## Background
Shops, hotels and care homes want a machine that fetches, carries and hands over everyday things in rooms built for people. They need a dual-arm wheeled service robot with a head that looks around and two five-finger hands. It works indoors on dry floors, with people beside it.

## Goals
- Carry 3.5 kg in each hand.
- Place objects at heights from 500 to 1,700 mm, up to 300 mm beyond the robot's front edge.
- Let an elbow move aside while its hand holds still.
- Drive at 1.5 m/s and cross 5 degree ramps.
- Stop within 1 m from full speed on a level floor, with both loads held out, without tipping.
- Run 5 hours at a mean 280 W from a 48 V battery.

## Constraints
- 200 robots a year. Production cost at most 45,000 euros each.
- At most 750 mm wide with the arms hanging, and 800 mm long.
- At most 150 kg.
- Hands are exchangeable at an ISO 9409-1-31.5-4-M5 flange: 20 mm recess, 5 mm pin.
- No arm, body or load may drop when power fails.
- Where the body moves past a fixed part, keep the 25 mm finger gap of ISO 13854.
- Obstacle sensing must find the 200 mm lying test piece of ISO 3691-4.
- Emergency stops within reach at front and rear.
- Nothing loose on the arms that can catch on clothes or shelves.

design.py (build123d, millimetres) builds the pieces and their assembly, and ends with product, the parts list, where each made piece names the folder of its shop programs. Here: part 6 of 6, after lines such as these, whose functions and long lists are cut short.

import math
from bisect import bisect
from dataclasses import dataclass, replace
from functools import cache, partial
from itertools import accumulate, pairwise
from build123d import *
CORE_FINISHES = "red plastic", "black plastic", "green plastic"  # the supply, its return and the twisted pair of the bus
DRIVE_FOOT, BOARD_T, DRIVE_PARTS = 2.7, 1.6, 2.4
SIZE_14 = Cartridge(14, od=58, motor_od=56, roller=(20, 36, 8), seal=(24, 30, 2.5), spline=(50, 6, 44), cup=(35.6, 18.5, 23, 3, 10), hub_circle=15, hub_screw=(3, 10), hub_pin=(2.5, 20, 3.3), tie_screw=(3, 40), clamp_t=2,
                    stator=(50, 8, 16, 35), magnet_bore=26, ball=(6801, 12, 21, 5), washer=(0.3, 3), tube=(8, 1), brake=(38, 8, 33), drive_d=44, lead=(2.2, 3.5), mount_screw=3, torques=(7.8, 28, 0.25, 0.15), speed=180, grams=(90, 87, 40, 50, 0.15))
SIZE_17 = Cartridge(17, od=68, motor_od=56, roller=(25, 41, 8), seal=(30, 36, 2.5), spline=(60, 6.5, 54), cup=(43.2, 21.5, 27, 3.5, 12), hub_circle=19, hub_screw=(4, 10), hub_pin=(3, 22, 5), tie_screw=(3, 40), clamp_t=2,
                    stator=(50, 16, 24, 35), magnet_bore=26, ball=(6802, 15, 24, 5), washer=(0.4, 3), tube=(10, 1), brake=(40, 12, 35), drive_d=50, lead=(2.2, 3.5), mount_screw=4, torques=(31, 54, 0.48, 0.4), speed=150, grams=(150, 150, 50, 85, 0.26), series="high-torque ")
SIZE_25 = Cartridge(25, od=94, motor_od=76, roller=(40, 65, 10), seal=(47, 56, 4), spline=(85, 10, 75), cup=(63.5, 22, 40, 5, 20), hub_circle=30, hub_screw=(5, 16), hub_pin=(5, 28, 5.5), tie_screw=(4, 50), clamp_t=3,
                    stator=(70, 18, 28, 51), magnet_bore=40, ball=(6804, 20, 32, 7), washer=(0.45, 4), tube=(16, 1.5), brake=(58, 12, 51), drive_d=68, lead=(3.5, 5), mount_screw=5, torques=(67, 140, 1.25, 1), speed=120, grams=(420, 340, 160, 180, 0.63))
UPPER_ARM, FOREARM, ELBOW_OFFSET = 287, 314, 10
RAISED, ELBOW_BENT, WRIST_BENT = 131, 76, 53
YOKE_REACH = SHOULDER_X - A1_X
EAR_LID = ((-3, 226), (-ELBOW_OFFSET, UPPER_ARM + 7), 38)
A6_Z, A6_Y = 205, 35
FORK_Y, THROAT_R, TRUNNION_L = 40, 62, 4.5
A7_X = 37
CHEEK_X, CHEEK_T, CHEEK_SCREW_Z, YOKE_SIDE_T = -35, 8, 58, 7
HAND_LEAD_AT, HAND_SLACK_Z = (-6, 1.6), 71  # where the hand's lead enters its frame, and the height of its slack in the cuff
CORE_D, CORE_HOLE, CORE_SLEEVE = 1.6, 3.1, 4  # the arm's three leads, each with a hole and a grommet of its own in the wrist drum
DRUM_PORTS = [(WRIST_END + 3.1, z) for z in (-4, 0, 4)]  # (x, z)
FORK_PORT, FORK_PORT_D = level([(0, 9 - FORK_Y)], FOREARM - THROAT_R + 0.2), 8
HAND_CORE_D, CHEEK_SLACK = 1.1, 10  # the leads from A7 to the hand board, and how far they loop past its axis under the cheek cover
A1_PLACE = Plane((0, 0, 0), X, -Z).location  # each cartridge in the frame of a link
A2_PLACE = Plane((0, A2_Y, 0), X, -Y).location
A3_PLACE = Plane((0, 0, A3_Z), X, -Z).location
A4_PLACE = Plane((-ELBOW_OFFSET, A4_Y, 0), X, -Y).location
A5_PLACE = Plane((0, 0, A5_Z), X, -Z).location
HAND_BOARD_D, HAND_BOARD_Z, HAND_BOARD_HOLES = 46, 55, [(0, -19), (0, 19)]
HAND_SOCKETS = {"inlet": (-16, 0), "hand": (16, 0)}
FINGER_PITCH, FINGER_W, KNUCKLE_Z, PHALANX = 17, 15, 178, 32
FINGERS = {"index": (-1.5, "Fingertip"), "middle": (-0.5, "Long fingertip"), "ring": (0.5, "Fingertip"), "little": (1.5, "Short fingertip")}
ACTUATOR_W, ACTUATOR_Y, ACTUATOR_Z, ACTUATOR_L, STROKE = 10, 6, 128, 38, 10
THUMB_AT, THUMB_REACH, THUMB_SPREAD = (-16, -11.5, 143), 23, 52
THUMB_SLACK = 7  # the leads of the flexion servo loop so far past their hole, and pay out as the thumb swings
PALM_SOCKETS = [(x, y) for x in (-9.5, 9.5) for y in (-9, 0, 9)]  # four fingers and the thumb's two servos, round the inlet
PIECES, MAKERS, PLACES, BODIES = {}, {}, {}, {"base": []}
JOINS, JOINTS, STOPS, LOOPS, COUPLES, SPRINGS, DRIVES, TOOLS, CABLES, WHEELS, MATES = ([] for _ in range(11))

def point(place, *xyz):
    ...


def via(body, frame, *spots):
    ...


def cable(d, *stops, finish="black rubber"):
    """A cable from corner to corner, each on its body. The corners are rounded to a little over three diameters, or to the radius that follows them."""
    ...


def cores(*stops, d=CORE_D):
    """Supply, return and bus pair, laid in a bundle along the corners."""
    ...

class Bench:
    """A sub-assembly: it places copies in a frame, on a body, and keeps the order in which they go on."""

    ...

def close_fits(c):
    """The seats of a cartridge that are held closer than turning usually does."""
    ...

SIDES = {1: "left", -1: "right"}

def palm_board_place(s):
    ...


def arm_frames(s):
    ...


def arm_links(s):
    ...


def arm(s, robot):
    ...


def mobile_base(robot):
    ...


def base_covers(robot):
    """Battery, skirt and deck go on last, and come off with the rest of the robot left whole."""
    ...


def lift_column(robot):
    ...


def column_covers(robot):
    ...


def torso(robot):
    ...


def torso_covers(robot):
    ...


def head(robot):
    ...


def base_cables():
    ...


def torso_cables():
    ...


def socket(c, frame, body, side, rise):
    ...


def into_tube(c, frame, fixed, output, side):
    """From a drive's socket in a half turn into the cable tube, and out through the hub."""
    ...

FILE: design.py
def arm_cables(s):
    (f1, f2, f3, f4), (yoke, shoulder, upper, elbow, fore, wrist, palm) = arm_frames(s), arm_links(s)
    a2, a3, a4, a5 = f2 * A2_PLACE, f2 * A3_PLACE, f3 * Pos((1 - s) * ELBOW_OFFSET, 0, 0) * A4_PLACE, f3 * A5_PLACE
    drum, (ear_x, ear_z) = f4 * Rot(0, 0, 90 - 90 * s), EAR_LID[0]
    cores(*into_tube(SIZE_25, f1 * A1_PLACE, "torso", yoke, -s), *via(yoke, f1, (0, 0, 23), (0, 62.5, 23), (0, 62.5, YOKE_REACH)), *into_tube(SIZE_25, a2, shoulder, yoke, -1)[::-1])
    cores(*socket(SIZE_25, a2, shoulder, 1, 7), *via(shoulder, f2, (19, -71, 37), (19, -26, 37)), *socket(SIZE_17, a3, shoulder, 1, 8)[::-1])
    cores(*into_tube(SIZE_17, a3, shoulder, upper, -1), *via(upper, f2, (0, 0, 180), (s * ear_x, 0, ear_z), (s * ear_x, 53, ear_z), (-s * ELBOW_OFFSET, 53, UPPER_ARM)), *into_tube(SIZE_17, a4, elbow, upper, -s)[::-1])
    cores(*socket(SIZE_17, a4, elbow, s, 7), *via(elbow, f3, (s * 7, -63, 26), (s * 7, -30, 26)), *socket(SIZE_14, a5, elbow, s, 13)[::-1])
    rear, edge = A6_Y + 1 - SIZE_14.length, SIZE_14.socket_r + 2.5
    cores(*into_tube(SIZE_14, a5, elbow, fore, -s), *via(fore, f3, (0, 0, 145), (0, -34, 163), (0, rear, 181), (0, rear, A6_Z - edge)))
    throat, ear, back, notch = FORK_PORT[0].position, 1.5 - FORK_Y, A7_X - SIZE_14.length, SIZE_14.drive_d / 2 - 1.7
    for k, finish, (x, z) in zip((-1, 0, 1), CORE_FINISHES, DRUM_PORTS):  # the leads cross A6 in a loose half turn round its trunnion, which opens as the wrist straightens
        lane = 1.05 * k * CORE_D
        r = 12 + lane
        cable(CORE_D, *via(fore, f3, *((s * lane, y, high) for y, high in ((rear, A6_Z + edge), (rear, 230), (throat.Y, throat.Z - 9), (throat.Y, throat.Z + 4))), (s * (lane + 3), ear, 270), (s * r, ear, FOREARM + r - 2)),
              *via(wrist, f4, (s * 5, ear, r + 3)), *via(wrist, drum, (x, s * ear, z), (x, -s * notch, z), (back + 5, -s * notch, lane), (back + 1, -s * (edge + CORE_D / 2), lane)), finish=finish)
    cores(*via(wrist, drum, (back, s * SIZE_14.socket_r, 0), (back - 4, s * CHEEK_SLACK, -CHEEK_SLACK), (back - 4, 0, -CHEEK_SLACK)),
          *via(palm, drum, (back - 4, 0, CHEEK_SLACK), (back - 4, 0, CHEEK_SCREW_Z), (HAND_SOCKETS["inlet"][0] - 4, 0, CHEEK_SCREW_Z + 0.3)), d=HAND_CORE_D)
    x, (lead_x, lead_y), slack = HAND_SOCKETS["hand"][0], HAND_LEAD_AT, HAND_SLACK_Z
    groove, rail = 111.7, ACTUATOR_Z - 3.3
    # the hand's lead has a keyed four-pole plug in line, at most 14 across, which its slack lets out through the flange
    cable(2.2, *via(palm, f4, *((s * a, b, c) for a, b, c in ((x, 0, HAND_BOARD_Z + BOARD_T), (x, 0, slack), (x, -16, slack), (-20, -16, slack), (-20, lead_y, slack), (lead_x, lead_y, slack), (lead_x, lead_y, groove)))))

    def palm_socket(spot, lane):
        """From a socket of the palm board into the frame's groove."""
        x, y, z = point(palm_board_place(s), s * spot[0], spot[1], BOARD_T + 4)
        return via(palm, f4, (x, y, z), (x, -1.5, z), (x, -1.5, rail), (x, lane, rail))

    thin_cores = partial(cores, d=0.6)
    thin_cores(*palm_socket((0, 0), 3), *via(palm, f4, (-s * 7, 3, rail), (s * lead_x, lead_y, groove)))
    for (k, _), spot in zip(FINGERS.values(), PALM_SOCKETS[:2] + PALM_SOCKETS[4:]):
        thin_cores(*palm_socket(spot, 3.2), *via(palm, f4, *((s * x, 6, z) for x, z in ((k * FINGER_PITCH + math.copysign(5, 1 - k), rail - 2.5), (k * FINGER_PITCH, rail - 2.5), (k * FINGER_PITCH, ACTUATOR_Z)))))
    x, y, z = THUMB_AT
    thin_cores(*palm_socket(PALM_SOCKETS[2], 4), *via(palm, f4, (-s * 11, 4, rail), (-s * 12, 1, 118), (-s * 14, y + 5, 119)))
    thin_cores(*palm_socket(PALM_SOCKETS[3], 4), *via(palm, f4, (s * x, 4, rail), (s * x, -2, rail), (s * x, -2, z + THUMB_SLACK), (s * (x - THUMB_SLACK), -2, z + THUMB_SLACK)), *via(f"{SIDES[s]} thumb swing", f4, (s * (x - 12), -1.5, z), (s * (x - 12), y + 5, z)))


def harness():
    base_cables()
    torso_cables()
    for s in SIDES:
        arm_cables(s)


def build():
    robot = Bench("robot")
    mobile_base(robot)
    lift_column(robot)
    torso(robot)
    column_covers(robot)
    torso_covers(robot)
    head(robot)
    for s in SIDES:
        arm(s, robot)
    base_covers(robot)
    harness()
    return robot.steps


def copies(piece):
    solid = MAKERS[piece]()
    return [place * solid for place in PLACES[piece]]


def both_arms(**angles):
    return {f"{side} {axis.replace('_', ' ')}": angle for side in SIDES.values() for axis, angle in angles.items()}


if __name__ == "__main__":
    order = build()
    assembly = Compound(children=[
        *copies("Chassis"),  # Chassis
        *copies("Cable grommet 16x6"),  # Cable grommet 16x6
        *copies("Chassis post"),  # Chassis post
        *copies("Cap screw M8x20, thread lock"),  # Cap screw M8x20, thread lock
        *copies("Left rocker bracket"),  # Left rocker bracket
        *copies("Dowel 10x40"),  # Dowel 10x40
        *copies("Rocker"),  # Rocker
        *copies("Rocker bush"),  # Rocker bush
        *copies("Wheel gear motor"),  # Wheel gear motor
        *copies("Wheel gear motor shaft"),  # Wheel gear motor shaft
        *copies("Cap screw M5x30, thread lock"),  # Cap screw M5x30, thread lock
        *copies("Wheel centre"),  # Wheel centre
        *copies("Tyre"),  # Tyre
        *copies("Axle washer"),  # Axle washer
        *copies("Cap screw M6x16, thread lock"),  # Cap screw M6x16, thread lock
        *copies("Spring spigot"),  # Spring spigot
        *copies("Button screw M6x16, thread lock"),  # Button screw M6x16, thread lock
        *copies("Button screw M6x12, thread lock"),  # Button screw M6x12, thread lock
        *copies("Pivot screw, thread lock"),  # Pivot screw, thread lock
        *copies("Rocker spring"),  # Rocker spring
        *copies("Right rocker bracket"),  # Right rocker bracket
        *copies("Castor plate"),  # Castor plate
        *copies("Castor fork"),  # Castor fork
        *copies("Castor wheel"),  # Castor wheel
        *copies("Cap screw M8x20"),  # Cap screw M8x20
        *copies("Lock nut M8"),  # Lock nut M8
        *copies("Platform controller"),  # Platform controller
        *copies("Cap screw M4x8, thread lock"),  # Cap screw M4x8, thread lock
        *copies("Wheel drive"),  # Wheel drive
        *copies("Lift drive"),  # Lift drive
        *copies("Converter"),  # Converter
        *copies("Safety relay"),  # Safety relay
        *copies("Contactor pair"),  # Contactor pair
        *copies("Main fuse"),  # Main fuse
        *copies("Branch fuses"),  # Branch fuses
        *copies("Braking resistor"),  # Braking resistor
        *copies("Top plate"),  # Top plate
        *copies("Cable grommet 16x4"),  # Cable grommet 16x4
        *copies("Deck post"),  # Deck post
        *copies("Scanner spacer"),  # Scanner spacer
        *copies("Laser scanner"),  # Laser scanner
        *copies("Countersunk screw M4x40, thread lock"),  # Countersunk screw M4x40, thread lock
        *copies("Button screw M8x16, thread lock"),  # Button screw M8x16, thread lock
        *copies("Mast"),  # Mast
        *copies("Cable grommet 9x6"),  # Cable grommet 9x6
        *copies("Lift rail"),  # Lift rail
        *copies("Cap screw M5x20, thread lock"),  # Cap screw M5x20, thread lock
        *copies("Limit switch"),  # Limit switch
        *copies("Cap screw M3x10, thread lock"),  # Cap screw M3x10, thread lock
        *copies("Clip spacer"),  # Clip spacer
        *copies("Harness clip"),  # Harness clip
        *copies("Cap screw M4x55, thread lock"),  # Cap screw M4x55, thread lock
        *copies("Energy chain end"),  # Energy chain end
        *copies("Button screw M4x8"),  # Button screw M4x8
        *copies("Rail block"),  # Rail block
        *copies("Lift carriage plate"),  # Lift carriage plate
        *copies("Nut bracket"),  # Nut bracket
        *copies("Cap screw M6x25, thread lock"),  # Cap screw M6x25, thread lock
        *copies("Cap screw M5x12, thread lock"),  # Cap screw M5x12, thread lock
        *copies("Ball screw"),  # Ball screw
        *copies("Ball nut"),  # Ball nut
        *copies("Cap screw M6x20, thread lock"),  # Cap screw M6x20, thread lock
        *copies("Mast head plate"),  # Mast head plate
        *copies("Lift buffer"),  # Lift buffer
        *copies("Bearing 6002 inner ring"),  # Bearing 6002 inner ring
        *copies("Bearing 6002 outer ring"),  # Bearing 6002 outer ring
        *copies("Screw brake"),  # Screw brake
        *copies("Screw brake disc"),  # Screw brake disc
        *copies("Cap screw M4x35, thread lock"),  # Cap screw M4x35, thread lock
        *copies("Cap screw M8x25, thread lock"),  # Cap screw M8x25, thread lock
        *copies("Foot plate"),  # Foot plate
        *copies("Cable grommet 30x20"),  # Cable grommet 30x20
        *copies("Screw support housing"),  # Screw support housing
        *copies("Screw support bearing rings"),  # Screw support bearing rings
        *copies("Cap screw M5x25, thread lock"),  # Cap screw M5x25, thread lock
        *copies("Buffer post"),  # Buffer post
        *copies("Lift motor"),  # Lift motor
        *copies("Lift motor rotor"),  # Lift motor rotor
        *copies("Nut bar"),  # Nut bar
        *copies("Cap screw M8x30, thread lock"),  # Cap screw M8x30, thread lock
        *copies("Timing pulley bore 12"),  # Timing pulley bore 12
        *copies("Timing pulley bore 14"),  # Timing pulley bore 14
        *copies("Lift belt"),  # Lift belt
        *copies("Set screw M5x5, thread lock"),  # Set screw M5x5, thread lock
        *copies("Panel carrier"),  # Panel carrier
        *copies("Cable grommet 9x3"),  # Cable grommet 9x3
        *copies("Button screw M4x10"),  # Button screw M4x10
        *copies("LED strip"),  # LED strip
        *copies("Panel tape"),  # Panel tape
        *copies("Light panel"),  # Light panel
        *copies("Torso web"),  # Torso web
        *copies("Left side plate"),  # Left side plate
        *copies("Right side plate"),  # Right side plate
        *copies("Cap screw M4x20, thread lock"),  # Cap screw M4x20, thread lock
        *copies("Neck plate"),  # Neck plate
        *copies("Cable grommet 12x8"),  # Cable grommet 12x8
        *copies("Neck servo case"),  # Neck servo case
        *copies("Neck servo output"),  # Neck servo output
        *copies("Cap screw M3x14, thread lock"),  # Cap screw M3x14, thread lock
        *copies("Application computer"),  # Application computer
        *copies("Bus gateway"),  # Bus gateway
        *copies("Fan"),  # Fan
        *copies("Board spacer"),  # Board spacer
        *copies("Distribution board"),  # Distribution board
        *copies("Cap screw M3x12, thread lock"),  # Cap screw M3x12, thread lock
        *copies("Shoulder socket"),  # Shoulder socket
        *copies("Cap screw M5x16, thread lock"),  # Cap screw M5x16, thread lock
        *copies("Bearing housing 25"),  # Bearing housing 25
        *copies("Output seal 25"),  # Output seal 25
        *copies("Output bearing outer ring 25"),  # Output bearing outer ring 25
        *copies("Output bearing inner ring 25"),  # Output bearing inner ring 25
        *copies("Output hub 25"),  # Output hub 25
        *copies("Bearing shim 25"),  # Bearing shim 25
        *copies("Dowel 5x28"),  # Dowel 5x28
        *copies("Clamp ring 25"),  # Clamp ring 25
        *copies("Gear housing 25"),  # Gear housing 25
        *copies("Flexspline 25"),  # Flexspline 25
        *copies("Cable tube 25"),  # Cable tube 25
        *copies("Circular spline 25"),  # Circular spline 25
        *copies("Motor housing 25"),  # Motor housing 25
        *copies("Bearing 6804 inner ring"),  # Bearing 6804 inner ring
        *copies("Bearing 6804 outer ring"),  # Bearing 6804 outer ring
        *copies("Motor stator 25"),  # Motor stator 25
        *copies("Rotor shaft 25"),  # Rotor shaft 25
        *copies("Motor rotor 25"),  # Motor rotor 25
        *copies("Tube bush 25"),  # Tube bush 25
        *copies("Wave generator 25"),  # Wave generator 25
        *copies("Wave washer 25"),  # Wave washer 25
        *copies("End shield 25"),  # End shield 25
        *copies("Countersunk screw M2.5x6, thread lock"),  # Countersunk screw M2.5x6, thread lock
        *copies("Lead grommet 5x5"),  # Lead grommet 5x5
        *copies("Cap screw M4x50, thread lock"),  # Cap screw M4x50, thread lock
        *copies("Brake body 25"),  # Brake body 25
        *copies("Brake disc 25"),  # Brake disc 25
        *copies("Motor encoder ring 25"),  # Motor encoder ring 25
        *copies("Output encoder ring 25"),  # Output encoder ring 25
        *copies("Servo drive 25"),  # Servo drive 25
        *copies("Button screw M2.5x20, thread lock"),  # Button screw M2.5x20, thread lock
        *copies("Countersunk screw M5x12, thread lock"),  # Countersunk screw M5x12, thread lock
        *copies("Countersunk screw M6x25, thread lock"),  # Countersunk screw M6x25, thread lock
        *copies("Chain hanger"),  # Chain hanger
        *copies("Button screw M4x12, thread lock"),  # Button screw M4x12, thread lock
        *copies("Column cover"),  # Column cover
        *copies("Column cap"),  # Column cap
        *copies("Emergency stop body"),  # Emergency stop body
        *copies("Emergency stop head"),  # Emergency stop head
        *copies("Emergency stop nut"),  # Emergency stop nut
        *copies("Emergency stop contacts"),  # Emergency stop contacts
        *copies("Reset button body"),  # Reset button body
        *copies("Reset button head"),  # Reset button head
        *copies("Reset button nut"),  # Reset button nut
        *copies("Power button body"),  # Power button body
        *copies("Power button head"),  # Power button head
        *copies("Power button nut"),  # Power button nut
        *copies("Cap screw M4x12"),  # Cap screw M4x12
        *copies("Lower belly back"),  # Lower belly back
        *copies("Belly back"),  # Belly back
        *copies("Chest back"),  # Chest back
        *copies("Cap screw M4x10"),  # Cap screw M4x10
        *copies("Belly"),  # Belly
        *copies("Belly window"),  # Belly window
        *copies("Speaker"),  # Speaker
        *copies("Belly nose"),  # Belly nose
        *copies("Tapping screw 2.9x13"),  # Tapping screw 2.9x13
        *copies("Chest"),  # Chest
        *copies("Start button body"),  # Start button body
        *copies("Start button head"),  # Start button head
        *copies("Start button nut"),  # Start button nut
        *copies("Collar"),  # Collar
        *copies("Neck"),  # Neck
        *copies("Dowel 12x30"),  # Dowel 12x30
        *copies("Bearing 6801 inner ring"),  # Bearing 6801 inner ring
        *copies("Bearing 6801 outer ring"),  # Bearing 6801 outer ring
        *copies("Tilt flange"),  # Tilt flange
        *copies("Driven cheek"),  # Driven cheek
        *copies("Cap screw M3x25, thread lock"),  # Cap screw M3x25, thread lock
        *copies("Idle cheek"),  # Idle cheek
        *copies("Head shell"),  # Head shell
        *copies("Visor window"),  # Visor window
        *copies("Visor trim"),  # Visor trim
        *copies("Camera bracket"),  # Camera bracket
        *copies("Depth camera"),  # Depth camera
        *copies("Button screw M4x8, thread lock"),  # Button screw M4x8, thread lock
        *copies("Head crown"),  # Head crown
        *copies("Tapping screw 2.9x9.5"),  # Tapping screw 2.9x9.5
        *copies("Shoulder yoke"),  # Shoulder yoke
        *copies("Cable grommet 15x3.5"),  # Cable grommet 15x3.5
        *copies("Shoulder housing"),  # Shoulder housing
        *copies("Bearing housing 17"),  # Bearing housing 17
        *copies("Output seal 17"),  # Output seal 17
        *copies("Output bearing outer ring 17"),  # Output bearing outer ring 17
        *copies("Output bearing inner ring 17"),  # Output bearing inner ring 17
        *copies("Output hub 17"),  # Output hub 17
        *copies("Bearing shim 17"),  # Bearing shim 17
        *copies("Dowel 3x22"),  # Dowel 3x22
        *copies("Clamp ring 17"),  # Clamp ring 17
        *copies("Gear housing 17"),  # Gear housing 17
        *copies("Flexspline 17"),  # Flexspline 17
        *copies("Cap screw M4x10, thread lock"),  # Cap screw M4x10, thread lock
        *copies("Cable tube 17"),  # Cable tube 17
        *copies("Circular spline 17"),  # Circular spline 17
        *copies("Motor housing 17"),  # Motor housing 17
        *copies("Bearing 6802 inner ring"),  # Bearing 6802 inner ring
        *copies("Bearing 6802 outer ring"),  # Bearing 6802 outer ring
        *copies("Motor stator 17"),  # Motor stator 17
        *copies("Rotor shaft 17"),  # Rotor shaft 17
        *copies("Motor rotor 17"),  # Motor rotor 17
        *copies("Tube bush 17"),  # Tube bush 17
        *copies("Wave generator 17"),  # Wave generator 17
        *copies("Wave washer 17"),  # Wave washer 17
        *copies("End shield 17"),  # End shield 17
        *copies("Lead grommet 3.5x5"),  # Lead grommet 3.5x5
        *copies("Cap screw M3x40, thread lock"),  # Cap screw M3x40, thread lock
        *copies("Set screw M4x5, thread lock"),  # Set screw M4x5, thread lock
        *copies("Brake body 17"),  # Brake body 17
        *copies("Brake disc 17"),  # Brake disc 17
        *copies("Motor encoder ring 17"),  # Motor encoder ring 17
        *copies("Output encoder ring 17"),  # Output encoder ring 17
        *copies("Servo drive 17"),  # Servo drive 17
        *copies("Countersunk screw M4x14, thread lock"),  # Countersunk screw M4x14, thread lock
        *copies("Shoulder cap"),  # Shoulder cap
        *copies("Cap screw M2.5x8"),  # Cap screw M2.5x8
        *copies("Yoke lid"),  # Yoke lid
        *copies("Countersunk screw M2.5x8"),  # Countersunk screw M2.5x8
        *copies("Left upper arm"),  # Left upper arm
        *copies("Cap screw M4x16, thread lock"),  # Cap screw M4x16, thread lock
        *copies("Cable grommet 9x3.5"),  # Cable grommet 9x3.5
        *copies("Left elbow housing"),  # Left elbow housing
        *copies("Bearing housing 14"),  # Bearing housing 14
        *copies("Output seal 14"),  # Output seal 14
        *copies("Output bearing outer ring 14"),  # Output bearing outer ring 14
        *copies("Output bearing inner ring 14"),  # Output bearing inner ring 14
        *copies("Output hub 14"),  # Output hub 14
        *copies("Bearing shim 14"),  # Bearing shim 14
        *copies("Dowel 2.5x20"),  # Dowel 2.5x20
        *copies("Clamp ring 14"),  # Clamp ring 14
        *copies("Gear housing 14"),  # Gear housing 14
        *copies("Flexspline 14"),  # Flexspline 14
        *copies("Cable tube 14"),  # Cable tube 14
        *copies("Circular spline 14"),  # Circular spline 14
        *copies("Motor housing 14"),  # Motor housing 14
        *copies("Motor stator 14"),  # Motor stator 14
        *copies("Rotor shaft 14"),  # Rotor shaft 14
        *copies("Motor rotor 14"),  # Motor rotor 14
        *copies("Tube bush 14"),  # Tube bush 14
        *copies("Wave generator 14"),  # Wave generator 14
        *copies("Wave washer 14"),  # Wave washer 14
        *copies("End shield 14"),  # End shield 14
        *copies("Set screw M3x5, thread lock"),  # Set screw M3x5, thread lock
        *copies("Brake body 14"),  # Brake body 14
        *copies("Brake disc 14"),  # Brake disc 14
        *copies("Motor encoder ring 14"),  # Motor encoder ring 14
        *copies("Output encoder ring 14"),  # Output encoder ring 14
        *copies("Servo drive 14"),  # Servo drive 14
        *copies("Button screw M2.5x16, thread lock"),  # Button screw M2.5x16, thread lock
        *copies("Countersunk screw M4x18, thread lock"),  # Countersunk screw M4x18, thread lock
        *copies("Countersunk screw M3x14, thread lock"),  # Countersunk screw M3x14, thread lock
        *copies("Elbow cap"),  # Elbow cap
        *copies("Cap screw M4x12, thread lock"),  # Cap screw M4x12, thread lock
        *copies("Left ear lid"),  # Left ear lid
        *copies("Forearm"),  # Forearm
        *copies("Cable grommet 7x3.5"),  # Cable grommet 7x3.5
        *copies("Cable grommet 8x3.5"),  # Cable grommet 8x3.5
        *copies("Dowel 3x10"),  # Dowel 3x10
        *copies("Countersunk screw M3x10, thread lock"),  # Countersunk screw M3x10, thread lock
        *copies("Wrist drum"),  # Wrist drum
        *copies("Lead grommet 3.1x4"),  # Lead grommet 3.1x4
        *copies("Crank pin"),  # Crank pin
        *copies("Hand yoke"),  # Hand yoke
        *copies("Cap screw M3x8, thread lock"),  # Cap screw M3x8, thread lock
        *copies("Cheek bearing inner ring"),  # Cheek bearing inner ring
        *copies("Cheek bearing outer ring"),  # Cheek bearing outer ring
        *copies("Yoke cheek"),  # Yoke cheek
        *copies("Cable grommet 6x19"),  # Cable grommet 6x19
        *copies("Cheek cover"),  # Cheek cover
        *copies("Hand board"),  # Hand board
        *copies("Cap screw M2.5x6, thread lock"),  # Cap screw M2.5x6, thread lock
        *copies("Tool flange"),  # Tool flange
        *copies("Wrist rod"),  # Wrist rod
        *copies("Wrist crank"),  # Wrist crank
        *copies("Forearm back"),  # Forearm back
        *copies("Dowel 5x10"),  # Dowel 5x10
        *copies("Hand adapter"),  # Hand adapter
        *copies("Button screw M5x10, thread lock"),  # Button screw M5x10, thread lock
        *copies("Left hand frame"),  # Left hand frame
        *copies("Fingertip"),  # Fingertip
        *copies("Finger link"),  # Finger link
        *copies("Dowel 2x8"),  # Dowel 2x8
        *copies("Finger phalanx"),  # Finger phalanx
        *copies("Finger pad"),  # Finger pad
        *copies("Dowel 2x14"),  # Dowel 2x14
        *copies("Finger actuator case"),  # Finger actuator case
        *copies("Finger actuator rod"),  # Finger actuator rod
        *copies("Dowel 2x10"),  # Dowel 2x10
        *copies("Button screw M2.5x6, thread lock"),  # Button screw M2.5x6, thread lock
        *copies("Long fingertip"),  # Long fingertip
        *copies("Short fingertip"),  # Short fingertip
        *copies("Knuckle shaft 2.5"),  # Knuckle shaft 2.5
        *copies("Knuckle shaft 2"),  # Knuckle shaft 2
        *copies("Thumb base"),  # Thumb base
        *copies("Thumb flexion servo case"),  # Thumb flexion servo case
        *copies("Thumb flexion servo hub"),  # Thumb flexion servo hub
        *copies("Thumb"),  # Thumb
        *copies("Thumb key"),  # Thumb key
        *copies("Thumb swing servo case"),  # Thumb swing servo case
        *copies("Thumb swing servo shaft"),  # Thumb swing servo shaft
        *copies("Left palm"),  # Left palm
        *copies("Palm board"),  # Palm board
        *copies("Tapping screw 2.2x6.5"),  # Tapping screw 2.2x6.5
        *copies("Tapping screw 2.2x9.5"),  # Tapping screw 2.2x9.5
        *copies("Right upper arm"),  # Right upper arm
        *copies("Right elbow housing"),  # Right elbow housing
        *copies("Right ear lid"),  # Right ear lid
        *copies("Right hand frame"),  # Right hand frame
        *copies("Right palm"),  # Right palm
        *copies("Battery"),  # Battery
        *copies("Front skirt"),  # Front skirt
        *copies("Side bumper"),  # Side bumper
        *copies("Corner bumper"),  # Corner bumper
        *copies("End bumper"),  # End bumper
        *copies("Rear skirt"),  # Rear skirt
        *copies("Charging contacts"),  # Charging contacts
        *copies("Deck"),  # Deck
        *copies("Front emergency stop body"),  # Front emergency stop body
        *copies("Front emergency stop head"),  # Front emergency stop head
        *copies("Front emergency stop nut"),  # Front emergency stop nut
        *copies("Front emergency stop contacts"),  # Front emergency stop contacts
        *copies("Brake release button body"),  # Brake release button body
        *copies("Brake release button head"),  # Brake release button head
        *copies("Brake release button nut"),  # Brake release button nut
        *copies("Button screw M6x12"),  # Button screw M6x12
    ])

    product = {
        "name": "Dual-arm wheeled service robot",
        "yearly": 200,
        "pieces": PIECES,
        "bodies": BODIES,
        "joins": JOINS,
        "joints": JOINTS,
        "stops": STOPS,
        "loops": LOOPS,
        "couples": COUPLES,
        "springs": SPRINGS,
        "drives": DRIVES,
        "tools": TOOLS,
        "tolerances": {name: {"features": features} for c in (SIZE_14, SIZE_17, SIZE_25) for name, features in close_fits(c).items()},
        "rolls": {"along": [0, -1, 0], "wheels": WHEELS},
        # 48 V battery rail, 40 Ah, 60 A main fuse: feeds the contactor pair and, by a 10 A branch fuse, the 24 V converter. The charging contacts go by a 20 A branch fuse
        #   to the pack's protection board, which keeps them dead off the dock.
        # 48 V motor rail, 80 A contactors, branch fuses: wheel drive (30 A; braking resistor), lift drive (20 A), and through the energy chain (25 A, 2 x 2.5 mm2)
        #   the distribution board (30 A plug; 10 A an arm on a 12 A fuse, 3 A for the neck on 4 A).
        # 24 V control rail, converter 15 A with fused outputs, switched on by the power button: platform controller, safety relay, scanners, LED strips;
        #   through the energy chain (2 x 0.75 mm2) computer (5 A), gateway (1 A), fans (0.5 A).
        # 12 V hand rail, hand board 1.5 A behind its own 1 A fuse on the 48 V: by the plug behind the tool flange and the palm board to four finger actuators and two thumb servos.
        # Wheel and lift motors: phases, brake and encoder share one orange cable to the wheel or lift drive. The two limit switches and the screw's brake and encoder
        #   go to the lift drive, which shuts both brakes if screw and motor part.
        # Buses: Ethernet from both scanners to the platform controller, and from there to the computer; EtherCAT from the computer to the gateway; from it one two-wire
        #   CAN FD line to each arm and one to the two neck servos. The hand board ends the arm's line, and is the RS-485 master of the hand's six drivers.
        # Arm axes: two 0.75 mm2 ETFE leads (150 C, 10 A, to which the controller holds an arm) and the CAN pair run unjacketed from ring drive to ring drive through the
        #   hollow shafts. Each drive feeds its motor and, chopped to 24 V, its brake, and reads its two encoder rings. From A7 to the hand board, whose fuse holds them to 1 A,
        #   the leads are 0.22 mm2, which the contacts of its JST PH socket take.
        # Safety relay: a scanner's trip ramps all axes down (the base at 1.5 m/s2; it backs at 0.3 m/s at most) and leaves them powered while they stand still. Either stop button does the same, and
        #   after 1.2 s drops the contactors, so that all brakes close, until the reset button is pressed. While the release button is held, wheels and arms give way to a hand.
        #   The wheel drive's standstill output goes straight to the relay, which also drops the contactors if the wheels still turn 1.2 s after a scanner's trip.
        #   The controller holds the robot to 0.9 m/s down a 5 degree ramp, and in the lift's lowest 100 mm keeps the head facing ahead and not tipped back.
        # Camera (USB 5 V), speaker and start button go to the computer.
        "cables": CABLES,
        "order": order,
        "show": [
            {"move": {"roll": 300, "head tilt": 20, **both_arms(A2=-85, A4=-36, A6=-WRIST_BENT)}, "seconds": 1.4},
            {"move": {"lift": -350, "head tilt": 40, **both_arms(A1=-25, A2=-125, A3=-85, A4=-16, A5=20, thumb_swing=45, thumb_flexion=-15)}, "seconds": 1.8},
            {"move": both_arms(A3=-100, A5=0, A7=15, index=3.5, middle=4, ring=4.5, little=5, thumb_flexion=-5), "seconds": 0.8},
            {"move": {"lift": -50, "head tilt": 0, "head pan": 45, **both_arms(A1=-45, A4=10, A6=-80)}, "seconds": 1.5},
            {"move": {"roll": 0, "head pan": -20}, "seconds": 0.8},
        ],
        "spec": {"grams": 127000, "volts": 48, "watts": 280, "run_hours": 5, "mates": MATES},
    }
